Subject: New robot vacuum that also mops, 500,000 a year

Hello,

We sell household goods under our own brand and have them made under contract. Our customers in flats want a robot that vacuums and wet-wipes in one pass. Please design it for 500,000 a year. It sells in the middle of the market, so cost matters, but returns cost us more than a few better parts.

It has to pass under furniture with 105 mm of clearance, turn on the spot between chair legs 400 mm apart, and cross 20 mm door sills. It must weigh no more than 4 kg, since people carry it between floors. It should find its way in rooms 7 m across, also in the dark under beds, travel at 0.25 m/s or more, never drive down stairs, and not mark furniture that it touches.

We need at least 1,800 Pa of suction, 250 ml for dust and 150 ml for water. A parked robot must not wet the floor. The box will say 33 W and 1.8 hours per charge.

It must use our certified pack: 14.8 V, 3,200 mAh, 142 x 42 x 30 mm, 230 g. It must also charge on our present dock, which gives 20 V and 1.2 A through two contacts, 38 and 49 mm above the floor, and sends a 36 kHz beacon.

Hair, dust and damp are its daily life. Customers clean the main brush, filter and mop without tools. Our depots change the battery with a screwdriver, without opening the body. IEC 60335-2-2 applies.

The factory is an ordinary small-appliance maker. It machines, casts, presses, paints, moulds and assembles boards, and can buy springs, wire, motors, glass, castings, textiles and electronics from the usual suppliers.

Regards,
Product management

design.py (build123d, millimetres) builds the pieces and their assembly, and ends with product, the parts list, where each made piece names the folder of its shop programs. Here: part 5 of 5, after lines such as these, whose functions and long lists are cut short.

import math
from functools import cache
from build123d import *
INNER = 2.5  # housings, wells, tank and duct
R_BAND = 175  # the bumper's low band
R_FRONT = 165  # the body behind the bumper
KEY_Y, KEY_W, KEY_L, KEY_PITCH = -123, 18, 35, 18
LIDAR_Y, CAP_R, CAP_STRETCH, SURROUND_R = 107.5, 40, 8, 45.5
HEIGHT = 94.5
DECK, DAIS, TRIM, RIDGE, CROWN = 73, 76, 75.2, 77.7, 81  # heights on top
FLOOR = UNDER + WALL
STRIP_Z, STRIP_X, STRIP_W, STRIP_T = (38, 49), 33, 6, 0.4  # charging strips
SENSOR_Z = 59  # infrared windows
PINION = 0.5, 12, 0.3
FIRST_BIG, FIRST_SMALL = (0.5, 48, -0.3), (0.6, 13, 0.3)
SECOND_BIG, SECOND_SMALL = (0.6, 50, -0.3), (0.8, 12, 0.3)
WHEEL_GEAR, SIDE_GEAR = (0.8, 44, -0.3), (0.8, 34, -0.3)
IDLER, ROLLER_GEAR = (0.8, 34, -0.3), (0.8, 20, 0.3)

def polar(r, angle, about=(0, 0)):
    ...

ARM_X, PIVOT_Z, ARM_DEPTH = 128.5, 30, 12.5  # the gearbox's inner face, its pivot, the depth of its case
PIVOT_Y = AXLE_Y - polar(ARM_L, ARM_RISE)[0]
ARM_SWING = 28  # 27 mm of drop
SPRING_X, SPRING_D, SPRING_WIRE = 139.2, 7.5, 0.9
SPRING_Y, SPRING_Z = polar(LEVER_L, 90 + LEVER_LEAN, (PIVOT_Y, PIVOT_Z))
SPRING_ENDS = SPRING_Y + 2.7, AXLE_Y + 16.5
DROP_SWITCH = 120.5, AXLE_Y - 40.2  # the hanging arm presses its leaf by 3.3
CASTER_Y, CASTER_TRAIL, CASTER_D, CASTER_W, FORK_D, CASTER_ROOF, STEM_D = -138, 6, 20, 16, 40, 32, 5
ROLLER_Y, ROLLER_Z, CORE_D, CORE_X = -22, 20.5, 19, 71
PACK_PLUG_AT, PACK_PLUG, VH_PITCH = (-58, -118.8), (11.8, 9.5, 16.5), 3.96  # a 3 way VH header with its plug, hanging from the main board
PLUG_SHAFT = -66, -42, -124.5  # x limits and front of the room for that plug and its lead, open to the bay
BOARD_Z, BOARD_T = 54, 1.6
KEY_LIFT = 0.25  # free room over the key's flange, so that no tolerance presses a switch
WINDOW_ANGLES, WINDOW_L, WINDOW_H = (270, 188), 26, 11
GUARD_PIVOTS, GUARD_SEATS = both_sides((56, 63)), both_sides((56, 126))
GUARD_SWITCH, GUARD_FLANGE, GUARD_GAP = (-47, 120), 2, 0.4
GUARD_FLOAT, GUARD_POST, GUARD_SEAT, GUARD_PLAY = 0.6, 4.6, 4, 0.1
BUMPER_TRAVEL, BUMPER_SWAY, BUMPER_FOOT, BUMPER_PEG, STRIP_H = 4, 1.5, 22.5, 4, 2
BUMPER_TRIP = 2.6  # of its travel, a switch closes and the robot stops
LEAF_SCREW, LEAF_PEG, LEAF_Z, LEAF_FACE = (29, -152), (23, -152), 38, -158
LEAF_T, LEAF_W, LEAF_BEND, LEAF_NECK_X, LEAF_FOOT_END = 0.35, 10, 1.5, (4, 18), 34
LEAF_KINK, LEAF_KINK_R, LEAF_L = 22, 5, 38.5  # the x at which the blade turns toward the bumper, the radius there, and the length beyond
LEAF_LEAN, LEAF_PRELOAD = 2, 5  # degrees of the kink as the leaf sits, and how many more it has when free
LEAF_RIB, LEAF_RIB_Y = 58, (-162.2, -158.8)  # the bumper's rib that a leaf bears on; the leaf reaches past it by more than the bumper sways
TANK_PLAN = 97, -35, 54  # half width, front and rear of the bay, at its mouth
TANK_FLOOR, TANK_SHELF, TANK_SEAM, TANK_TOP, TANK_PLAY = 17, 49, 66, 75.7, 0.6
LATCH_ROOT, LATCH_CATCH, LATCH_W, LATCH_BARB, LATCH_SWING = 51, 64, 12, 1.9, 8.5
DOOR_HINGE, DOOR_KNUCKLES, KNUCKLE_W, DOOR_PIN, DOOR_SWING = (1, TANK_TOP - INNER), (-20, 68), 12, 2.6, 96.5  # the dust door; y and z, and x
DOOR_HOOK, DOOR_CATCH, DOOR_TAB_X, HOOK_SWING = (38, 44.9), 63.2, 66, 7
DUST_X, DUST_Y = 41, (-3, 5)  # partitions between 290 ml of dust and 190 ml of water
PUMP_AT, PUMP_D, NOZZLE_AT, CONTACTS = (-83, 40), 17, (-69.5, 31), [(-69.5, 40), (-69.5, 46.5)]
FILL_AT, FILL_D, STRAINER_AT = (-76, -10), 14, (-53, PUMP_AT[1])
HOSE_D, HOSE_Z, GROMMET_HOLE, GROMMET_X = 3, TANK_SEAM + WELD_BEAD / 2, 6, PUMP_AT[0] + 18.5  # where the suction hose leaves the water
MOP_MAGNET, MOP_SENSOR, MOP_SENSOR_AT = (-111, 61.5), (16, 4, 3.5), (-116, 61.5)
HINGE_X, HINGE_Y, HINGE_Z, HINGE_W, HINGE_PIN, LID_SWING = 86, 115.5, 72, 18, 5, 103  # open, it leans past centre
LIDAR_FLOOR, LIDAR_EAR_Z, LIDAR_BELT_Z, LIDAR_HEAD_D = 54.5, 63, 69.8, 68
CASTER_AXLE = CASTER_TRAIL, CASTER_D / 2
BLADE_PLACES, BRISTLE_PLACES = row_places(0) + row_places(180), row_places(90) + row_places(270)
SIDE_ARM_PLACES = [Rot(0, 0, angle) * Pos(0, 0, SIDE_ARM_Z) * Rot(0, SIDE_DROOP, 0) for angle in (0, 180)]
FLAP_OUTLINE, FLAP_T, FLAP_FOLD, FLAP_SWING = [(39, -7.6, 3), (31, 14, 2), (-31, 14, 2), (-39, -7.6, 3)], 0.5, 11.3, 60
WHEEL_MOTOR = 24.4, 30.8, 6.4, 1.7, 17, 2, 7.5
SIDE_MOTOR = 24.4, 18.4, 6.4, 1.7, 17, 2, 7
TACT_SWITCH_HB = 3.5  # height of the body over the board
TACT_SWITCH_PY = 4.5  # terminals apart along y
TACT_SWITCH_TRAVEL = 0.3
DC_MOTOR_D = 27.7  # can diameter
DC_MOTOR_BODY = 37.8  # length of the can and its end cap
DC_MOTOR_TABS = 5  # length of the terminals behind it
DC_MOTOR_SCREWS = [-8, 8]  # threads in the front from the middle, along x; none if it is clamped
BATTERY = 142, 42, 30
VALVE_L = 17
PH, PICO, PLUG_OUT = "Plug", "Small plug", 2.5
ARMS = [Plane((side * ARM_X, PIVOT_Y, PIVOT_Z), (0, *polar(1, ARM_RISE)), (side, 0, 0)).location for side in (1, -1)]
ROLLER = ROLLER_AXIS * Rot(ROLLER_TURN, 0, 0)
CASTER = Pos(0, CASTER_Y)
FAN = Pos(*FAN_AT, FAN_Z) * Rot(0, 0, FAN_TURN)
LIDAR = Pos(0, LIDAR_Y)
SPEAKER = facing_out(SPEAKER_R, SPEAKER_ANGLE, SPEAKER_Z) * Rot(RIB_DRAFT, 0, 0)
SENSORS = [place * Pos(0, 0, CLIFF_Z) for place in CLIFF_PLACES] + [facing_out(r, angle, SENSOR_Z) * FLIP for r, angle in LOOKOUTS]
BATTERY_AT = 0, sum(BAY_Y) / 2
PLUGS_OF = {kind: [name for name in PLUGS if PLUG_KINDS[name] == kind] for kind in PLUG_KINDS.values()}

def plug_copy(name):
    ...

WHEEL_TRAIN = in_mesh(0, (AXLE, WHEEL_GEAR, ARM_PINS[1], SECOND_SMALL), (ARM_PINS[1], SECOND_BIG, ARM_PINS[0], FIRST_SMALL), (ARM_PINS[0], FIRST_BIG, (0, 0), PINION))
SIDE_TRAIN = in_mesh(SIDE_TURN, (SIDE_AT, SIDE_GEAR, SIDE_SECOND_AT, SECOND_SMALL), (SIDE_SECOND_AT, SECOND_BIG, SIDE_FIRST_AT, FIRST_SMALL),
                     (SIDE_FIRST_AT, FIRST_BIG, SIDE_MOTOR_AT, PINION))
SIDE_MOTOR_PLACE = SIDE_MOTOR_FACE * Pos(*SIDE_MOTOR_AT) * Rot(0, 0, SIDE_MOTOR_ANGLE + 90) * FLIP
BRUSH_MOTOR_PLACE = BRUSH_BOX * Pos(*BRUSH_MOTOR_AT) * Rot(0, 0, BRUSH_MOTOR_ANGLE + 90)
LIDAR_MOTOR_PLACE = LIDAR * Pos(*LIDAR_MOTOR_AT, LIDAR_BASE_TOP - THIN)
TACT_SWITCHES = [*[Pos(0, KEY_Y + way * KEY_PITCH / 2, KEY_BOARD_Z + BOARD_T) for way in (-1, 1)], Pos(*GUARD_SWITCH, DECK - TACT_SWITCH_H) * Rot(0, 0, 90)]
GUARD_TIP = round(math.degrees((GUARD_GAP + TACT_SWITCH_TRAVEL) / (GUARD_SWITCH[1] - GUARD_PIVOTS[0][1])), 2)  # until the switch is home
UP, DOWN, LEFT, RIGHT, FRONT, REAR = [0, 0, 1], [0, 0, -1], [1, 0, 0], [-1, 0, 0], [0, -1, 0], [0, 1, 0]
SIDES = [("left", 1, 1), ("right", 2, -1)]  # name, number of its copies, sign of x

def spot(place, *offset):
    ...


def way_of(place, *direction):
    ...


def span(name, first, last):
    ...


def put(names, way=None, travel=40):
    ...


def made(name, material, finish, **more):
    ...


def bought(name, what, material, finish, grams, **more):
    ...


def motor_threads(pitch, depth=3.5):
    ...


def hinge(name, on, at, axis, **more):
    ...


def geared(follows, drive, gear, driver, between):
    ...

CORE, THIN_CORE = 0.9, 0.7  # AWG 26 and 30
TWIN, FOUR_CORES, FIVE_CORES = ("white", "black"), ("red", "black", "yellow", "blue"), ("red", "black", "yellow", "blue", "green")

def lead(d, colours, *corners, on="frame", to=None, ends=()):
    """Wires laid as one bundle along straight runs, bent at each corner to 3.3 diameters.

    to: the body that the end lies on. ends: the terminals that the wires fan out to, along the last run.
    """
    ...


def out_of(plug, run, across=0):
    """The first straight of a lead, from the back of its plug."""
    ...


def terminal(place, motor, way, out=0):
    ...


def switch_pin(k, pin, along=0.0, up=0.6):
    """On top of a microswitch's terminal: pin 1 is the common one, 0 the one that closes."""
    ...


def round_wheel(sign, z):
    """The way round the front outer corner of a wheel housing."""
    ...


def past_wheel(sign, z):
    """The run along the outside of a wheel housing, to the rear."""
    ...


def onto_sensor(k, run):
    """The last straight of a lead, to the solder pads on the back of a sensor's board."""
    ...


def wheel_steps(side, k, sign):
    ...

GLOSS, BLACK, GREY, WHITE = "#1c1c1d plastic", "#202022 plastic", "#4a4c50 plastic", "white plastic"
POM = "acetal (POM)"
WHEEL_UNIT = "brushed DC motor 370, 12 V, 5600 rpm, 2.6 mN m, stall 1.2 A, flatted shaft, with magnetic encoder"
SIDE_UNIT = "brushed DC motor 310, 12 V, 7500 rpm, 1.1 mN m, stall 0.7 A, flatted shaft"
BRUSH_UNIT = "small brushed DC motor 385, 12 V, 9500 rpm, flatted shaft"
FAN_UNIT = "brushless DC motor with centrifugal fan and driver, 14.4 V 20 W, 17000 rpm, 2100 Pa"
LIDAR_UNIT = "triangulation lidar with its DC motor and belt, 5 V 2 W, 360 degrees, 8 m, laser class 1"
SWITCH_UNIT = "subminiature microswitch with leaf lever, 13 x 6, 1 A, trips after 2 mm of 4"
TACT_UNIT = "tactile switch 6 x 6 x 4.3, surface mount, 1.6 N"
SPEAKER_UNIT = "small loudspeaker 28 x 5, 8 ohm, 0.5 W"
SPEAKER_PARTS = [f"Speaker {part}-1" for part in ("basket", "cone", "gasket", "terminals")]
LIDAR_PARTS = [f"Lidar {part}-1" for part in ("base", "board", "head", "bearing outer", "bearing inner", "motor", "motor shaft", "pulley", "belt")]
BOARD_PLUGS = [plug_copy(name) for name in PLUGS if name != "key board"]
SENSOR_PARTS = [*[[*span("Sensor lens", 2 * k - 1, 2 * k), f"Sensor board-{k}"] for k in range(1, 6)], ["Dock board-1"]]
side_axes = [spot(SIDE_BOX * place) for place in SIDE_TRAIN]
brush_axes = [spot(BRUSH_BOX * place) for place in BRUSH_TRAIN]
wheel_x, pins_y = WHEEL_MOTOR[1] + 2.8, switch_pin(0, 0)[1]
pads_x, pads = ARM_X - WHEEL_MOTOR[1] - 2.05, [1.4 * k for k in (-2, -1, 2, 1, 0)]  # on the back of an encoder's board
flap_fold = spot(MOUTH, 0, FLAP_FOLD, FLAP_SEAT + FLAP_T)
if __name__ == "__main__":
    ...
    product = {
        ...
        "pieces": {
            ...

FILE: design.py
            **made("Left arm case", "PA6-GF30", BLACK), **made("Right arm case", "PA6-GF30", BLACK), **made("Arm cover", POM, BLACK),
            **made("Left wheel housing", "ABS", BLACK), **made("Right wheel housing", "ABS", BLACK), **made("Suspension spring", "spring steel", "zinc steel"),
            **made("Guard spring", "spring steel", "zinc steel"), "Guard washer": {"bought": "ISO7089 M2.5"},
            **made("Motor pinion", POM, WHITE), **made("Brush pinion", "PA6", WHITE), **made("First cluster", "PA6", WHITE), **made("Second cluster", POM, WHITE),
            **made("Wheel gear", "PA6", WHITE), **made("Side gear", "PA6", WHITE), **made("Idler gear", "PA6", WHITE), **made("Roller gear", POM, WHITE),
            **made("Wheel hub", "PA6-GF30", BLACK), **made("Tyre", "TPE", "black rubber"),
            **made("Caster fork", "PA6", BLACK), **made("Caster roller", POM, GREY), **made("Caster stem", "cold-heading steel C10C", "zinc steel"),
            **made("Side gear case", "PA6-GF30", BLACK), **made("Side gear cover", "PA6-GF30", BLACK), **made("Side brush hub", "PA6", GREY),
            **made("Brush gear case", "PA6-GF30", BLACK), **made("Brush gear cover", "PA6-GF30", BLACK),
            **made("Roller core", "ABS", GREY), **made("Roller blade", "TPE", "#e0601e rubber"), **made("Drive cap", POM, WHITE), **made("End block", POM, GREY),
            **made("Felt ring", "felt", "grey felt"), **made("Brush guard", "ABS", GREY), **made("Scraper", "rubber NR", "black rubber"), **made("Mouth gasket", "foam", "black foam"),
            **made("Tank", "ABS", "clear"), **made("Tank top", "ABS", "clear"), **made("Fill plug", "silicone", "grey rubber"), **made("Tank latch", "ABS", GREY),
            **made("Dust door", "ABS", "clear"), **made("Door cap", "ABS", "clear"), **made("Door gasket", "foam", "black foam"), **made("Manifold cover", "ABS", BLACK),
            **made("Hose grommet", "silicone", "grey rubber"), **made("Manifold seal", "silicone", "grey rubber"), **made("Dust flap", "rubber NR", "black rubber"),
            **made("Foot seal", "foam", "black foam"), **made("Mop holder", "ABS", BLACK), **made("Mop pad", "fabric", "#8f979e fabric"), **made("Duct", "ABS", BLACK),
            **made("Fan mount", "TPE", "black rubber"), **made("Cleaning tool", "ABS", GREY), **made("Tool blade", "stainless steel 420", "stainless steel"),
            **made("Duct seal", "foam", "black foam"), **made("Fan seal", "foam", "black foam"), **made("Exhaust foam", "foam", "grey foam"), **made("Battery pad", "foam", "black foam"),
            **made("Main board", "FR4", "green"), **made("Key board", "FR4", "green"), **made("Sensor board", "FR4", "green"), **made("Dock board", "FR4", "green"),
            **made("Sensor housing", "ABS", BLACK), **made("Sensor lens", "PC", "clear"),
            **{name: {"bought": "TAPPING 2.9x9.5"} for name in ("Shell screw", "Housing screw", "Wheel screw")},
            **{f"{name} screw": {"bought": "TAPPING 2.6x8"} for name in ("Hinge", "Key board", "Side gearbox", "Brush gearbox", "Duct", "Fan", "Lidar", "Board")},
            **{f"{name} screw": {"bought": "TAPPING 2.2x6.5"} for name in ("Guard", "Spring", "Arm", "Side cover", "Side brush", "Brush cover")},
            **{f"{name} screw": {"bought": "WOOD 2.2x8"} for name in ("Bumper", "Cover")},  # countersunk thread-forming screws for plastics
            "Motor screw": {"bought": "ISO7045 M2.5x5"},  # bought with a locking patch on the thread
            "Switch screw": {"bought": "TAPPING 1.7x10"}, "Gear pin": {"bought": "ISO2338 2x14"}, "Long gear pin": {"bought": "ISO2338 2x18"}, "Magnet": {"bought": "MAGNET 5x2"},
            **bought("Caster axle", "axle pin 3 x 30, one end knurled", "stainless steel", "stainless steel", 1.6),
            **{f"{name} bearing {ring}": {"bought": f"BEARING {size}"} for name, size in (("Wheel", 688), ("Drive", 6800), ("End", 686)) for ring in ("outer", "inner")},
            **bought("Wheel bush", "sintered bronze bush 6 x 10 x 6", "sintered bronze", "bronze", 2), **bought("Side bush", "sintered bronze bush 8 x 12 x 5", "sintered bronze", "bronze", 2),
            **bought("Upper bush", "sintered bronze bush 10 x 14 x 5", "sintered bronze", "bronze", 3),
            **bought("Wheel motor", WHEEL_UNIT, "steel", "zinc steel", 51, threads=motor_threads(WHEEL_MOTOR[4])), **bought("Wheel motor shaft", WHEEL_UNIT, "steel", "dark grey steel", 2),
            **bought("Encoder board", WHEEL_UNIT, "FR4", "green", 1.5),
            **bought("Side motor", SIDE_UNIT, "steel", "zinc steel", 30, threads=motor_threads(SIDE_MOTOR[4])), **bought("Side motor shaft", SIDE_UNIT, "steel", "steel", 0.3),
            **bought("Brush motor", BRUSH_UNIT, "steel", "zinc steel", 75.2, threads=motor_threads(2 * DC_MOTOR_SCREWS[1], 4)), **bought("Brush motor shaft", BRUSH_UNIT, "steel", "steel", 0.48),
            **bought("Fan housing", FAN_UNIT, "PC", BLACK, 120), **bought("Fan impeller", FAN_UNIT, "PC", BLACK, 35), **bought("Fan driver", FAN_UNIT, "FR4", "green", 15),
            **bought("Lidar base", LIDAR_UNIT, "PC", BLACK, 55), **bought("Lidar board", LIDAR_UNIT, "FR4", "green", 14), **bought("Lidar head", LIDAR_UNIT, "PC", GREY, 75),
            **bought("Lidar bearing outer", LIDAR_UNIT, "steel", "steel", 14), **bought("Lidar bearing inner", LIDAR_UNIT, "steel", "steel", 8),
            **bought("Lidar motor", LIDAR_UNIT, "steel", "zinc steel", 21.6), **bought("Lidar motor shaft", LIDAR_UNIT, "steel", "steel", 0.3),
            **bought("Lidar pulley", LIDAR_UNIT, POM, BLACK, 0.6), **bought("Lidar belt", LIDAR_UNIT, "rubber", "black rubber", 0.5, flexible=True),
            **bought("Microswitch", SWITCH_UNIT, "PBT", BLACK, 0.5), **bought("Microswitch leaf", SWITCH_UNIT, "stainless steel 301", "stainless steel", 0.1, flexible=True),
            **bought("Tact switch", TACT_UNIT, "PA6", BLACK, 0.25), **bought("Tact switch button", TACT_UNIT, "POM", GREY, 0.025),
            **bought("Tact switch dome", TACT_UNIT, "stainless steel 301", "stainless steel", 0.01, flexible=True),
            **bought("Speaker basket", SPEAKER_UNIT, "zinc steel", "zinc steel", 5.2), **bought("Speaker cone", SPEAKER_UNIT, "paper or polyester film", "black", 0.16, flexible=True),
            **bought("Speaker gasket", SPEAKER_UNIT, "grey board", "grey", 0.08), **bought("Speaker terminals", SPEAKER_UNIT, "epoxy board with solder pads", "green", 0.03),
            **bought("Battery", "lithium-ion battery pack 4S 18650, 14.8 V 3200 mAh, with protection board and thermistor", "PVC", "blue plastic", 230),
            **bought("Pump", "miniature diaphragm pump 5 V 0.5 W", POM, WHITE, 18), **bought("Strainer", "mesh strainer with 3 mm barb", "PP", WHITE, 0.6),
            **bought("Check valve", "spring-loaded check valve, opens at 5 kPa, 3.5 mm socket and 3 mm barb", "PP", WHITE, 0.4),
            **bought("Vent membrane", "self-adhesive vent patch, 7 mm, water-repellent acrylic membrane on nylon", "PA6", WHITE, 0.02),
            **bought("Hook tape", "self-adhesive hook tape 70 x 20", "PA6", "black fabric", 0.6), **bought("Mop sensor", "reed switch in a case 16 x 4 x 3.5, normally open", "PBT", BLACK, 0.4),
            **bought("Battery plug", "wire-to-board connector VH 3.96, 3 way, top entry, 10 A, with its latched plug", "PA6", WHITE, 2),
            **bought("Filter", "pleated HEPA filter with mesh, 86 x 30 x 11", "PP", WHITE, 9),
            **bought("Tank contact", "contact rivet 3 x 2.5, nickel-plated", "brass", "nickel", 0.2, set=True),
            **bought("Pogo pin", "spring-loaded contact pin 3 mm with barbed barrel, 1 mm stroke, 1 A", "brass", "gold", 0.2),
            **bought("Bristle strip", "row of 12 staple-set nylon tufts, 16 long", "nylon bristles", "black", 0.8, flexible=True),
            **bought("Side bristles", "nylon bristle tuft 71 long", "nylon bristles", "black", 0.3, flexible=True),
            **{f"{PH} {ways} way": {"bought": f"wire-to-board connector PH 2.0, {ways} way, side entry, 2 A, with its plug", "material": "PA6", "finish": WHITE, "grams": 0.15 * ways}
               for series, ways in PLUGS_OF if series == PH},
            **{f"{PICO} {ways} way": {"bought": f"wire-to-board connector PicoBlade 1.25, {ways} way, side entry, 1 A, with its plug", "material": "PA6", "finish": WHITE, "grams": 0.06 * ways}
               for series, ways in PLUGS_OF if series == PICO},
        },
        "bodies": {
            "frame": ["Chassis-1"],
            **{name: parts for side, k, _ in SIDES for name, parts in {
                f"{side} arm": [f"{side.title()} arm case-1", *[f"{part}-{k}" for part in ("Arm cover", "Wheel motor", "Encoder board", "Wheel bearing outer", "Wheel bush")],
                                *span("Arm screw", 4 * k - 3, 4 * k), *span("Motor screw", 2 * k - 1, 2 * k), *span("Gear pin", 2 * k - 1, 2 * k)],
                f"{side} wheel": [f"{part}-{k}" for part in ("Wheel gear", "Wheel bearing inner", "Wheel hub", "Tyre", "Wheel screw")],
                f"{side} second gear": [f"Second cluster-{k}"], f"{side} first gear": [f"First cluster-{k}"],
                f"{side} rotor": [f"Wheel motor shaft-{k}", f"Motor pinion-{k}"]}.items()},
            "caster": ["Caster fork-1", "Caster stem-1", "Caster axle-1"], "caster roller": ["Caster roller-1"],
            "side brush": ["Side gear-1", "Side brush hub-1", "Side brush screw-1", *span("Side bristles", 1, 2)],
            "side second gear": ["Second cluster-3"], "side first gear": ["First cluster-3"], "side rotor": ["Side motor shaft-1", "Motor pinion-3"],
            "main brush": ["Roller gear-1", "Drive bearing inner-1", "Drive cap-1", "Felt ring-1", "Roller core-1", "End bearing outer-1", "Roller blade-1", *span("Bristle strip", 1, 4)],
            "brush idler": ["Idler gear-1"], "brush second gear": ["Second cluster-4"], "brush rotor": ["Brush motor shaft-1", "Brush pinion-1"],
            "fan": ["Fan impeller-1"], "lidar": ["Lidar head-1", "Lidar bearing inner-1"], "lidar rotor": ["Lidar motor shaft-1", "Lidar pulley-1"],
            "bumper": ["Bumper-1", "Bumper strip-1", *span("Bumper screw", 1, 6), *span("Sensor window", 1, 2)],
            "lid": ["Lid-1", *span("Hinge arm", 1, 2), *span("Magnet", 1, 2)], "key": ["Key-1", *span("Tact switch button", 1, 2)],
            "lidar guard": ["Lidar guard-1"], "guard button": ["Tact switch button-3"],
            "tank": ["Tank-1", "Tank top-1", "Fill plug-1", "Tank latch-1", "Filter-1", "Pump-1", "Strainer-1", "Hose grommet-1", "Dust flap-1", *span("Tank contact", 1, 2),
                     "Check valve-1", "Vent membrane-1", "Door gasket-1", *span("Door cap", 1, 2)],
            "dust door": ["Dust door-1"],
        },
        "joins": [
            *[[strip, "Rear grille-1", "stake"] for strip in span("Charging strip", 1, 2)], *[[arm, "Lid-1", "weld"] for arm in span("Hinge arm", 1, 2)],
            *[[magnet, "Lid-1", "glue"] for magnet in span("Magnet", 1, 2)], *[[magnet, "Upper shell-1", "glue"] for magnet in span("Magnet", 3, 4)],
            ["Rear panel-1", "Upper shell-1", "snap"], *[[window, "Bumper-1", "glue"] for window in span("Sensor window", 1, 2)],
            *[[part, "Key board-1", "solder"] for part in (*span("Tact switch", 1, 2), plug_copy("key board"))], ["Tact switch-3", "Upper shell-1", "glue"],
            *[[plug, "Main board-1", "solder"] for plug in (*BOARD_PLUGS, "Battery plug-1")],
            *[[part, f"Sensor housing-{k}", "glue"] for k, parts in enumerate(SENSOR_PARTS, 1) for part in parts],
            *[[housing, "Chassis-1", "glue"] for housing in span("Sensor housing", 1, 4)], *[[housing, "Upper shell-1", "glue"] for housing in span("Sensor housing", 5, 6)],
            ["Speaker gasket-1", "Chassis-1", "glue"], ["Battery pad-1", "Battery-1", "glue"],
            *[join for side, k, _ in SIDES for join in (
                [f"Motor pinion-{k}", f"Wheel motor shaft-{k}", "press"],
                [f"Wheel bearing outer-{k}", f"{side.title()} arm case-1", "press"],
                [f"Wheel bush-{k}", f"Arm cover-{k}", "press"], [f"Wheel bearing inner-{k}", f"Wheel gear-{k}", "press"], [f"Tyre-{k}", f"Wheel hub-{k}", "overmould"])],
            ["Caster stem-1", "Chassis-1", "snap"], ["Caster stem-1", "Caster fork-1", "press"], ["Caster axle-1", "Caster fork-1", "press"],
            ["Side bush-1", "Side gear case-1", "press"], ["Upper bush-1", "Side gear case-1", "press"], ["Motor pinion-3", "Side motor shaft-1", "press"],
            *[["Side brush hub-1", tuft, "overmould"] for tuft in span("Side bristles", 1, 2)],
            ["Drive bearing outer-1", "Brush gear case-1", "press"], ["Brush pinion-1", "Brush motor shaft-1", "press"], ["Drive bearing inner-1", "Roller gear-1", "press"],
            ["Drive cap-1", "Roller core-1", "press"], ["Felt ring-1", "Drive cap-1", "press"], ["End bearing outer-1", "Roller core-1", "press"], ["End bearing inner-1", "End block-1", "press"],
            ["Roller blade-1", "Roller core-1", "overmould"], *[[row, "Roller core-1", "press"] for row in span("Bristle strip", 1, 4)],
            ["Brush guard-1", "Chassis-1", "snap"], ["Scraper-1", "Brush guard-1", "snap"], ["Mouth gasket-1", "Chassis-1", "glue"],
            ["Tank top-1", "Tank-1", "weld"], ["Tank latch-1", "Tank-1", "weld"], ["Fill plug-1", "Tank top-1", "press"], ["Filter-1", "Tank-1", "snap"],
            ["Pump-1", "Tank-1", "press"], ["Strainer-1", "Tank-1", "press"], ["Check valve-1", "Tank-1", "press"], ["Dust flap-1", "Tank-1", "glue"],
            *[[part, "Tank top-1", "glue"] for part in ("Vent membrane-1", "Door gasket-1", *span("Door cap", 1, 2))],
            ["Manifold cover-1", "Chassis-1", "glue"], ["Manifold seal-1", "Manifold cover-1", "press"],
            *[[contact, "Tank-1", "stake"] for contact in span("Tank contact", 1, 2)], *[[pin, "Upper shell-1", "press"] for pin in span("Pogo pin", 1, 2)],
            ["Mop holder-1", "Chassis-1", "snap"], ["Magnet-5", "Mop holder-1", "glue"], ["Mop sensor-1", "Chassis-1", "glue"],
            *[[tape, "Mop holder-1", "glue"] for tape in span("Hook tape", 1, 4)],
            *[["Mop pad-1", tape, "glue"] for tape in span("Hook tape", 1, 4)],  # no adhesive: the tapes' hooks cling to the pad's loops, and it peels off for washing
            ["Foot seal-1", "Chassis-1", "glue"], ["Duct seal-1", "Duct-1", "glue"], ["Fan seal-1", "Duct-1", "glue"], ["Exhaust foam-1", "Fan housing-1", "glue"], ["Fan mount-1", "Fan housing-1", "press"],
            ["Cleaning tool-1", "Tool blade-1", "overmould"], ["Cleaning tool-1", "Upper shell-1", "rests"],
        ],
        "joints": [
            *[joint for (side, _, sign), arm in zip(SIDES, ARMS) for joint in (
                hinge(f"{side} arm", "frame", spot(arm), RIGHT, range=[0, ARM_SWING], lifted=True),
                *[hinge(f"{side} {name}", f"{side} arm", spot(arm * place), LEFT) for name, place in zip(("wheel", "second gear", "first gear", "rotor"), WHEEL_TRAIN)])],
            hinge("caster", "frame", (0, CASTER_Y, CASTER_ROOF + 6), UP), hinge("caster roller", "caster", spot(CASTER, 0, *CASTER_AXLE), LEFT),
            *[hinge(name, "frame", at, UP) for name, at in zip(("side brush", "side second gear", "side first gear", "side rotor"), side_axes)],
            *[hinge(name, "frame", at, LEFT) for name, at in zip(("main brush", "brush idler", "brush second gear", "brush rotor"), brush_axes)],
            hinge("fan", "frame", spot(FAN, 0, 0, 15), UP), hinge("lidar", "frame", spot(LIDAR, 0, 0, LIDAR_EAR_Z), UP), hinge("lidar rotor", "frame", spot(LIDAR_MOTOR_PLACE), UP),
            {"name": "bumper", "type": "slide", "on": "frame", "moves": "bumper", "at": [0, -R_FRONT, 48], "axis": REAR, "range": [0, BUMPER_TRAVEL]},
            {"name": "key", "type": "slide", "on": "frame", "moves": "key", "at": [0, KEY_Y, DAIS], "axis": DOWN, "range": [-KEY_LIFT, TACT_SWITCH_TRAVEL]},
            hinge("lidar guard", "frame", (0, GUARD_PIVOTS[0][1], DECK + GUARD_FLOAT), RIGHT, range=[0, GUARD_TIP]),
            {"name": "guard button", "type": "slide", "on": "frame", "moves": "guard button", "at": [*GUARD_SWITCH, DECK], "axis": DOWN, "range": [0, TACT_SWITCH_TRAVEL]},
            hinge("lid", "frame", (0, HINGE_Y, HINGE_Z), RIGHT, range=[0, LID_SWING], holds_by="hand"),  # magnets keep it shut, its weight keeps it open
            {"name": "tank", "type": "slide", "on": "frame", "moves": "tank", "at": [0, 11, TANK_SEAM], "axis": UP, "range": [0, 70], "comes_out": True, "holds_by": "hand", "after": {"lid": LID_SWING, "latch": LATCH_SWING}},
            hinge("dust door", "tank", (sum(DOOR_KNUCKLES) / 2, *DOOR_HINGE), LEFT, range=[0, DOOR_SWING], holds_by="hand", after={"lid": LID_SWING, "door hook": HOOK_SWING}),
        ],
        "followers": [{"joint": "guard button", "between": ["Tact switch button-3", "Lidar guard-1"], "toward": -1}],
        "limbs": [
            {"name": "latch", "of": "Tank latch-1", "box": [[-7, TANK_PLAN[1] - 2, LATCH_ROOT + 2.5], [7, TANK_PLAN[1] + 7.3, TANK_TOP + 1]],
             "at": [0, TANK_PLAN[1] + 1.8, LATCH_ROOT + 2.5], "axis": RIGHT, "range": [0, LATCH_SWING]},
            {"name": "door hook", "of": "Dust door-1", "box": [spot(Pos(*DOOR_HOOK), -5, -2, DOOR_CATCH - 4), spot(Pos(*DOOR_HOOK), 5, 1, DOOR_HINGE[1] - 0.2)],
             "at": spot(Pos(*DOOR_HOOK), 0, -0.7, DOOR_HINGE[1] - 0.2), "axis": RIGHT, "range": [0, HOOK_SWING]},
            {"name": "flap", "of": "Dust flap-1", "box": [[-DUST_X, flap_fold[1], TANK_FLOOR], [DUST_X, TANK_PLAN[2], TANK_SEAM]], "at": flap_fold, "axis": LEFT, "range": [0, FLAP_SWING]},
        ],
        "stops": [
            *[{"joint": f"{side} arm", "at": at, "between": [f"{side.title()} arm case-1", f"{side.title()} wheel housing-1"]} for side, _, _ in SIDES for at in (0, ARM_SWING)],
            *[{"joint": "bumper", "at": at, "between": ["Bumper-1", "Upper shell-1"]} for at in (0, BUMPER_TRAVEL)],
            {"joint": "lid", "at": 0, "between": ["Lid-1", "Upper shell-1"]}, {"joint": "lid", "at": LID_SWING, "between": ["Hinge arm-1", "Hinge cover-1"]},
            {"joint": "key", "at": -KEY_LIFT, "between": ["Key-1", "Upper shell-1"]}, {"joint": "key", "at": TACT_SWITCH_TRAVEL, "between": ["Tact switch button-1", "Tact switch-1"]},
            {"joint": "lidar guard", "at": 0, "between": ["Lidar guard-1", "Guard washer-3"]}, {"joint": "guard button", "at": TACT_SWITCH_TRAVEL, "between": ["Tact switch button-3", "Tact switch-3"]},
            {"joint": "tank", "at": 0, "between": ["Tank-1", "Upper shell-1"]},
            {"joint": "dust door", "at": 0, "between": ["Dust door-1", "Door gasket-1"]}, {"joint": "dust door", "at": DOOR_SWING, "between": ["Dust door-1", "Tank top-1"]},
        ],
        "couples": [
            *[couple for side, k, out, big in (*[(side, k, f"{side} wheel", WHEEL_GEAR) for side, k, _ in SIDES], ("side", 3, "side brush", SIDE_GEAR)) for couple in (
                geared(f"{side} second gear", out, SECOND_SMALL, big, [f"Second cluster-{k}", f"Wheel gear-{k}" if k < 3 else "Side gear-1"]),
                geared(f"{side} first gear", f"{side} second gear", FIRST_SMALL, SECOND_BIG, [f"First cluster-{k}", f"Second cluster-{k}"]),
                geared(f"{side} rotor", f"{side} first gear", PINION, FIRST_BIG, [f"Motor pinion-{k}", f"First cluster-{k}"]))],
            geared("brush idler", "main brush", IDLER, ROLLER_GEAR, ["Idler gear-1", "Roller gear-1"]),
            geared("brush second gear", "brush idler", SECOND_SMALL, IDLER, ["Second cluster-4", "Idler gear-1"]),
            geared("brush rotor", "brush second gear", FIRST_SMALL, SECOND_BIG, ["Brush pinion-1", "Second cluster-4"]),
            {"follows": "lidar rotor", "drive": "lidar", "between": ["Lidar pulley-1", "Lidar head-1"], "belt": "Lidar belt-1"},
        ],
        # At the joint: wheels 56.4:1 and side brush 43.6:1 at 72%, main brush 6.4:1 at 80%, lidar 6.1:1
        "drives": [
            *[{"joint": f"{side} wheel", "by": [f"Wheel motor-{k}", f"Wheel motor shaft-{k}"], "rated": 0.1, "peak": 0.4, "speed": 490} for side, k, _ in SIDES],
            {"joint": "main brush", "by": ["Brush motor-1", "Brush motor shaft-1"], "rated": 0.035, "peak": 0.15, "speed": 7500},
            {"joint": "side brush", "by": ["Side motor-1", "Side motor shaft-1"], "rated": 0.03, "peak": 0.12, "speed": 860},
            {"joint": "fan", "by": ["Fan housing-1", "Fan impeller-1"], "rated": 0.008, "peak": 0.015, "speed": 102000},
            {"joint": "lidar", "by": ["Lidar motor-1", "Lidar motor shaft-1"], "rated": 0.002, "peak": 0.006, "speed": 1800},
        ],
        "rolls": {"along": FRONT, "wheels": [["left wheel", "Tyre-1"], ["right wheel", "Tyre-2"], ["caster roller", "Caster roller-1"]]},
        "springs": [
            *[{"copy": f"Suspension spring-{k}", "from": [f"{side} arm", [sign * SPRING_X, SPRING_ENDS[0], SPRING_Z]], "to": ["frame", [sign * SPRING_X, SPRING_ENDS[1], SPRING_Z]]} for side, k, sign in SIDES],
            *[{"copy": f"{side.title()} bumper spring-1", "from": ["frame", [sign * sum(LEAF_NECK_X) / 2, LEAF_FACE + LEAF_T / 2, LEAF_Z + 5.5]],
               "to": ["bumper", [sign * LEAF_RIB, LEAF_FACE + LEAF_T / 2 - polar(LEAF_RIB - LEAF_KINK, LEAF_LEAN)[1], LEAF_Z + 5.5]]} for side, _, sign in SIDES],
            *[{"copy": f"Tact switch dome-{k}", "from": ["frame", spot(place, 1.7, 0, TACT_SWITCH_HB - 0.8 - TACT_SWITCH_TRAVEL)], "to": [body, spot(place, 0, 0, TACT_SWITCH_HB - 0.8)]}
              for k, (place, body) in enumerate(zip(TACT_SWITCHES, ("key", "key", "guard button")), 1)],
            *[{"copy": f"Guard spring-{k}", "from": ["frame", [*at, DECK - GUARD_SEAT]], "to": ["lidar guard", [*at, DECK + GUARD_FLOAT]]} for k, at in enumerate(GUARD_SEATS, 1)],
        ],
        "bends": [*[[f"Microswitch leaf-{k}", f"{side.title()} arm case-1"] for side, k, _ in SIDES], *[[leaf, "Bumper-1"] for leaf in span("Microswitch leaf", 3, 4)]],

        # Rails. VBAT: the pack, 14.8 V (12 to 16.8), 2.3 A rated and 6.9 A with all motors stalled; 10 A plug, AWG 18 lead, 8 A fuse.
        # VDOCK: the rear strips, 20 V 1.2 A, 2 A fuse. A charger chip takes it to VBAT (1 A, 16.8 V), and needs neither the pack nor the controller to start.
        # VIN: VBAT through the power latch, or VDOCK. The power key closes the latch and the controller holds it; it lets go on a long press or at 12 V, and then nothing draws on the pack.
        # +5V: buck converter from VIN, 2 A, for computer module, lidar, pump and amplifier. +3V3: regulator from +5V, 0.15 A, for controller and sensors.
        # The 12 V motors are pulsed to that mean voltage
        # Wheel motors (stall 1.2 A): a DRV8870 bridge each; encoder and drop switch to controller inputs; "left wheel" and "right wheel" leads.
        # Main brush (0.7 A, cut at 2 A), side brush (0.2 A, cut at 0.5 A): a low-side switch, a diode and a shunt each. Pump, lidar motor (0.1 A): switch and diode. Leads of the same names.
        # Fan (1.4 A): VBAT to its own driver, with speed command and tachometer. Lidar: +5V and a serial line to the computer module.
        # Four cliff sensors, wall sensor: +3V3, a pulsed emitter line and an analogue input each. Dock receivers, 36 kHz: two on the main board, two on the "rear receiver" lead.
        # Bumper, guard and key switches and the mop's reed switch: controller inputs. The tank is sensed through its pump's contacts. Speaker: class D amplifier. No joint has a brake.
        # Stop: a key, a wheel drop, a bump or the watchdog makes the controller open the high-side switch that feeds all the VBAT motors.
        # The five leads of the upper shell have slack, to be plugged in while it stands 100 above the chassis; the lidar's and the battery's reach out of their wells.
        "cables": sum([
            lead(CORE, FIVE_CORES, *out_of("left wheel", 20, 2), (ARM_X - wheel_x, -81, PIVOT_Z - 0.7), (ARM_X - wheel_x, PIVOT_Y - 9, PIVOT_Z - 0.7), to="left arm",
                 ends=[(pads_x, PIVOT_Y - 9, PIVOT_Z - 0.7 + aside) for aside in pads]),
            lead(CORE, TWIN, *out_of("left wheel", 10, -5), (101, -62, 63), (104, pins_y, 63.6), (DROP_SWITCH[0], pins_y, 63.6), ends=[switch_pin(0, 1, 0.5, 1), switch_pin(0, 0, -0.5, 1)]),
            lead(CORE, FIVE_CORES, *out_of("right wheel", 19.5, 2), (wheel_x - ARM_X, -47, 58), (wheel_x - ARM_X, -47, PIVOT_Z + 9), to="right arm",
                 ends=[(-pads_x, -47 - aside, PIVOT_Z + 9) for aside in pads]),
            lead(CORE, TWIN, *out_of("right wheel", 14, -5), (-107, -52.5, 63.6), (-107, pins_y, 63.6), (-DROP_SWITCH[0], pins_y, 63.6),
                 ends=[switch_pin(1, 0, -0.5, 1), switch_pin(1, 1, 0.5, 1)]),
            *[lead(1.4, [colour], *out_of("main brush", run, way), *[spot(BRUSH_MOTOR_PLACE, way * 0.33 * DC_MOTOR_D, 0, -DC_MOTOR_BODY - DC_MOTOR_TABS - out) for out in (8, 0)])
              for colour, way, run in (("red", -1, 16), ("black", 1, 9))],
            *[lead(1.2, [colour], *out_of("side brush", 4.5, way), (-79, y, 69.3), (*terminal(SIDE_MOTOR_PLACE, SIDE_MOTOR, -way)[:2], 69.3)) for colour, way, y in (("red", 1, -90), ("black", -1, -100))],
            lead(THIN_CORE, TWIN, *out_of("fan and mop", 16, -4), (-70, -49.5, 63.5), (-101.5, -49.5, 63.5), (-101.5, 50, 63.5), (-96, MOP_SENSOR_AT[1], 40), (-96, MOP_SENSOR_AT[1], FLOOR + 1.8),
                 (MOP_SENSOR_AT[0] + MOP_SENSOR[0] / 2, MOP_SENSOR_AT[1], FLOOR + 1.8)),
            lead(CORE, FOUR_CORES, *out_of("fan and mop", 20, 2), (-70, -46.5, 66.5), (-101.5, -46.5, 66.5), (-101.5, 58, 66.5), (-87, 68, 52.1), spot(FAN * Rot(0, 0, 120), 0, 16, 25.1)),
            *[lead(1.2, [colour], *out_of("pump", 23.5 + way, way - 1), (-101.5, -43 + way, 52 + way), (-101.5, y, 52 + way), (-101.5, y, 13.75), (x - 0.6, y, 13.75))
              for colour, way, (x, y) in zip(("red", "black"), (-1, 1), CONTACTS)],
            lead(CORE, TWIN, *out_of("guard switch", 27), (-60, -39.5, 70), (-101.5, -39.5, 70), (-101.5, 50, 69.5), (-80, 76, 57), *[spot(TACT_SWITCHES[2], -3.8, 0, z) for z in (-11.7, 0)],
                 ends=[spot(TACT_SWITCHES[2], -3.8, way * TACT_SWITCH_PY / 2, 0) for way in (-1, 1)]),
            lead(CORE, FIVE_CORES, *out_of("lidar", 30), *past_wheel(-1, 47), (-95, 59, 51.2), (-46, 62, 51.2), (-29, 70.5, 49.6), (-14, 84, 46),
                 (16, 98, 43), (28, 118, 43), (10, 138, 43), (-14, 130, 46), (-14, 116, 49.5), (-14, LIDAR_Y - 2, 49.5)),
            lead(THIN_CORE, FOUR_CORES, *out_of("wall sensor", 6), (-80.5, -85, 52.5), (-100, -84, 54), *round_wheel(-1, 54), (-151, -52, 61.5), (-145, -38, 61.5), (-145, -24, 61.5), onto_sensor(4, 0)[0]),
            *[lead(THIN_CORE, FOUR_CORES, *out_of(f"{side} cliff", 28), (sign * 124, -102, 54), (sign * 136, -90, 42), *round_wheel(sign, 38), (sign * 154.6, -48, 38.5), *onto_sensor(k, 6)) for side, sign, k in (("left", 1, 0), ("right", -1, 3))],
            *[lead(THIN_CORE, FOUR_CORES, *out_of(f"{side} front cliff", 7.5), *onto_sensor(k, 8)) for side, k, _ in SIDES],
            *[lead(CORE, TWIN, *out_of(f"{side} bumper", 6), switch_pin(k + 1, 0.5, up=12), switch_pin(k + 1, 0.5), ends=[switch_pin(k + 1, pin) for pin in (0, 1)[::sign]]) for side, k, sign in SIDES],
            lead(THIN_CORE, FOUR_CORES, *out_of("keys", 5), (-36, -153, 65), (-26.5, -142, 65.5), (-26.5, -92, 65.5), (-33, -85, 65.5), (-40, -92, 65.5), (-40, -120, 65.5), (-47, -132, 65.5),
                 (-42, -149, 67.5), *out_of("key board", 9)[::-1]),
            *[lead(1.5, [colour], *out_of("charger", 12, 2 * way), (102, -87 - way, 48 + way), *past_wheel(1, 44.5 + way), (104, 80, 44.5 + way), (90, 118, 44.5 + way), (STRIP_X - 1.5, 148, z), (STRIP_X - 1.5, 167.9, z))
              for colour, way, z in zip(("black", "red"), (-1, 1), STRIP_Z)],
            lead(CORE, TWIN, *out_of("speaker", 12), (102, -92, 45), *past_wheel(1, 41), (107, 84, 41), (96, 122, 38), spot(SPEAKER, 0, -8.9, -13), spot(SPEAKER, 0, -8.9, -3.7)),
            lead(THIN_CORE, FOUR_CORES, *out_of("rear receiver", 10), (102, -92, 52), *past_wheel(1, 48), (101, 78, 47), (84, 114, 42), (24, 146, 42), (0, 149, 42), (0, 149, SENSOR_Z), onto_sensor(5, 0)[0]),
            lead(1.6, ("red", "white", "black"), (*PACK_PLUG_AT, BOARD_Z - PACK_PLUG[2]), (*PACK_PLUG_AT, FLOOR + 2.5), (PLUG_SHAFT[1] - 3, PACK_PLUG_AT[1] - 2, FLOOR + 2.5),
                 (PLUG_SHAFT[1] - 3, PACK_PLUG_AT[1] - 2, 34), (PLUG_SHAFT[1] - 3, BATTERY_AT[1] - BATTERY[1] / 2, 34)),
            # In the tank: the pump's two wires, its suction hose and its delivery hose
            *[lead(1, [colour], (x, y, TANK_FLOOR + INNER + 0.8), (x, y, 35), (*polar(7.7, angle, PUMP_AT), 35), on="tank") for colour, angle, (x, y) in zip(("red", "black"), (0, 25), CONTACTS)],
            lead(3, ["white"], (*STRAINER_AT, 30.5), (*STRAINER_AT, HOSE_Z), (PUMP_AT[0] + 4, PUMP_AT[1], HOSE_Z), (PUMP_AT[0] + 4, PUMP_AT[1], 53.5), on="tank"),
            lead(3, ["white"], (PUMP_AT[0] - 4, PUMP_AT[1], 53.5), (PUMP_AT[0] - 4, PUMP_AT[1], 70), (*NOZZLE_AT, 70), (*NOZZLE_AT, TANK_FLOOR + INNER + 1 + VALVE_L), on="tank"),
        ], []),
        "order": [
            *[step for side in SIDES for step in wheel_steps(*side)],
            {"group": "side motor", "steps": [put("Side gear cover-1"), put(["Side motor-1", "Side motor shaft-1"], UP, 20), put(span("Motor screw", 5, 6), DOWN, 15), put("Motor pinion-3", DOWN, 15)]},
            {"group": "side gearbox", "steps": [
                put("Side gear case-1"), put([*span("Long gear pin", 1, 2), "Side bush-1"], UP, 35), put("Upper bush-1", UP, 30), put("Side gear-1", UP, 45), put("Second cluster-3", UP, 25),
                put("First cluster-3", UP, 20), put("@side motor", UP, 15), put(span("Side cover screw", 1, 3), UP, 15)]},
            {"group": "brush gearbox", "steps": [
                put("Brush gear case-1"), put(span("Gear pin", 5, 6), LEFT, 20), put(["Drive bearing outer-1", "Drive bearing inner-1"], LEFT, 20),
                put(["Brush motor-1", "Brush motor shaft-1"], RIGHT, 20), put(span("Motor screw", 7, 8), LEFT, 20), put("Brush pinion-1", LEFT, 20), put("Second cluster-4", LEFT, 20),
                put("Idler gear-1", LEFT, 15), put("Roller gear-1", LEFT, 20), put("Brush gear cover-1", LEFT, 10), put(span("Brush cover screw", 1, 3), LEFT, 15)]},
            *[{"group": f"sensor {k}", "steps": [put(f"Sensor housing-{k}"), *[put(part, way_of(place, 0, 0, 1), 12) for part in parts]]}
              for k, (place, parts) in enumerate(zip(SENSORS, SENSOR_PARTS), 1)],
            {"group": "main board", "steps": [put("Main board-1"), put(BOARD_PLUGS, UP, 10), put("Battery plug-1", DOWN, 10)]},
            {"group": "key board", "steps": [put("Key board-1"), put([*span("Tact switch", 1, 2), *span("Tact switch button", 1, 2), *span("Tact switch dome", 1, 2), plug_copy("key board")], UP, 10)]},
            {"group": "grille", "steps": [put("Rear grille-1"), put(span("Charging strip", 1, 2), REAR, 15)]},
            {"group": "duct", "steps": [put("Duct-1"), put("Duct seal-1", FRONT, 10), put("Fan seal-1", UP, 10)]},
            {"group": "fan", "steps": [put(["Fan housing-1", "Fan impeller-1", "Fan driver-1"]), put("Fan mount-1", UP, 20), put("Exhaust foam-1", way_of(FAN, 0, 1, 0), 10)]},
            {"group": "tool", "steps": [put("Tool blade-1"), put("Cleaning tool-1", RIGHT, 15)]},
            {"group": "upper shell", "steps": [
                put("Upper shell-1"), put([*span("Pogo pin", 1, 2), *span("Magnet", 3, 4)], UP, 70), put("Key-1", DOWN, 70), put("@key board", DOWN, 60), put(span("Key board screw", 1, 2), DOWN, 60),
                put("@sensor 5", DOWN, 55), put("@sensor 6", DOWN, 55), put(["Tact switch-3", "Tact switch button-3", "Tact switch dome-3"], UP, 15)]},
            {"group": "bumper", "steps": [put("Bumper-1"), *[put(f"Sensor window-{k}", [*polar(-1, angle), 0], 25) for k, angle in enumerate(WINDOW_ANGLES, 1)]]},
            {"group": "lid", "steps": [put("Lid-1"), put([*span("Hinge arm", 1, 2), *span("Magnet", 1, 2)], DOWN, 15)]},
            {"group": "caster", "steps": [put("Caster fork-1"), put("Caster stem-1", DOWN, 45), put("Caster roller-1", DOWN, 25), put("Caster axle-1", LEFT, 40)]},
            {"group": "end block", "steps": [put("End block-1"), put(["End bearing outer-1", "End bearing inner-1"], LEFT, 10)]},
            {"group": "roller", "steps": [
                put("Roller core-1"), put("Roller blade-1", way_of(ROLLER, 0, 0, 1), 25), *[put(f"Bristle strip-{k}", way_of(ROLLER * place, 0, 0, 1), 10) for k, place in enumerate(BRISTLE_PLACES, 1)],
                put("Drive cap-1", LEFT, 15), put("Felt ring-1", LEFT, 15), put("@end block", RIGHT, 10)]},
            {"group": "guard", "steps": [put("Brush guard-1"), put("Scraper-1", DOWN, 10)]},
            {"group": "side brush", "steps": [put("Side brush hub-1"), *[put(f"Side bristles-{k}", way_of(SIDE_TRAIN[0] * place, 1, 0, 0), 10) for k, place in enumerate(SIDE_ARM_PLACES, 1)]]},
            {"group": "tank", "steps": [
                put("Tank-1"), put(span("Tank contact", 1, 2), DOWN, 10), put(["Pump-1", "Strainer-1", "Check valve-1", "Hose grommet-1", "Dust flap-1"], UP, 55), put("Tank latch-1", FRONT, 15),
                put("Tank top-1", UP, 55), put(["Fill plug-1", "Vent membrane-1", "Door gasket-1"], UP, 10), put("Dust door-1", UP, 20), put(span("Door cap", 1, 2), UP, 10),
                put("Filter-1", REAR, 15)]},
            {"group": "battery", "steps": [put("Battery-1"), put("Battery pad-1", UP, 10)]},
            {"group": "mop", "steps": [put("Mop holder-1"), put("Magnet-5", UP, 10), put(span("Hook tape", 1, 4), DOWN, 10), put("Mop pad-1", DOWN, 10)]},
            # The chassis lies the right way up
            put("Chassis-1"), put(["Manifold cover-1", "Mop sensor-1"], UP), *[put(f"@sensor {k}", UP) for k in range(1, 5)], *[put([f"Microswitch-{k}", f"Microswitch leaf-{k}"], UP) for k in (3, 4)],
            put(["Left bumper spring-1", "Right bumper spring-1", "Mouth gasket-1", "Foot seal-1"], UP), put(SPEAKER_PARTS, UP), put([*span("Spring screw", 1, 2), *span("Switch screw", 3, 4)], UP),
            *[step for side, k, _ in SIDES for step in (put(f"@{side} arm", UP, 65), put(f"@{side} housing", UP, 45))], put(span("Housing screw", 1, 6), UP, 55),
            put(span("Suspension spring", 1, 2), UP, 15),
            put("@side gearbox", UP, 65), put(span("Side gearbox screw", 1, 2), UP, 55), put("@brush gearbox", UP, 70), put(span("Brush gearbox screw", 1, 2), UP, 65),
            put("@duct", UP, 65), put(span("Duct screw", 1, 3), UP, 65), put("@fan", UP, 50), put(span("Fan screw", 1, 3), UP, 50), put("@grille", UP, 50),
            put("@main board", UP, 30), put(span("Board screw", 1, 4), UP, 30), put("@upper shell", UP, 65), put(span("Shell screw", 1, 8), DOWN, 65),
            put("Manifold seal-1", UP, 65), put(LIDAR_PARTS, UP, 35), put(span("Lidar screw", 1, 4), UP, 40), put(span("Guard spring", 1, 2), UP, 15), put("Lidar guard-1", UP, 25),
            put(span("Guard washer", 1, 4), UP, 30), put(span("Guard screw", 1, 4), UP, 30),
            put("@bumper", UP, 60), put("Bumper strip-1", DOWN, 25), put(span("Bumper screw", 1, 6), DOWN, 25),
            put("@tank", UP, 70), put("@tool", UP, 10), put("@lid", UP, 50), put(span("Hinge cover", 1, 2), UP, 30), put(span("Hinge screw", 1, 4), UP, 35), put("Rear panel-1", UP, 30),
            # From below
            put("@battery", DOWN, 45), put("Battery cover-1", DOWN, 15), put(span("Cover screw", 1, 4), DOWN, 20), put("@caster", DOWN, 45),
            {"put": ["@roller"], "path": [[-6.3, 0, 0], [0, 0, -45]]}, put("@guard", DOWN, 25), put("@side brush", DOWN, 15), put("Side brush screw-1", DOWN, 15), put("@mop", DOWN, 20),
        ],
        "show": [
            {"move": {"key": TACT_SWITCH_TRAVEL}, "seconds": 0.2}, {"move": {"key": 0}, "seconds": 0.2},
            {"move": {"roll": 260, "main brush": 1800, "side brush": 900, "lidar": 1080, "fan": 3600}, "seconds": 2.5, "steady": True},
            {"move": {"bumper": BUMPER_TRIP}, "seconds": 0.3},
            {"move": {"bumper": 0, "roll": 200, "caster": 180, "main brush": 2520, "side brush": 1080, "lidar": 1440, "fan": 5040}, "seconds": 0.8},
            {"move": {"lid": LID_SWING, "latch": LATCH_SWING}, "seconds": 1.2},
            {"move": {"tank": 70}, "seconds": 1.2},
            {"move": {"door hook": HOOK_SWING}, "seconds": 0.2}, {"move": {"dust door": DOOR_SWING}, "seconds": 1},
        ],
        "spec": {"size": [2 * R_BAND, 2 * R_BAND, HEIGHT], "grams": 3600, "volts": 14.8, "watts": 33, "run_hours": 1.8,
                 "flows": [{"of": "air", "in": [0, ROLLER_Y + 12, 8], "out": [-70, 158, 43], "open": {"flap": FLAP_SWING}}]},  # from the brush's mouth to the rear grille
    }
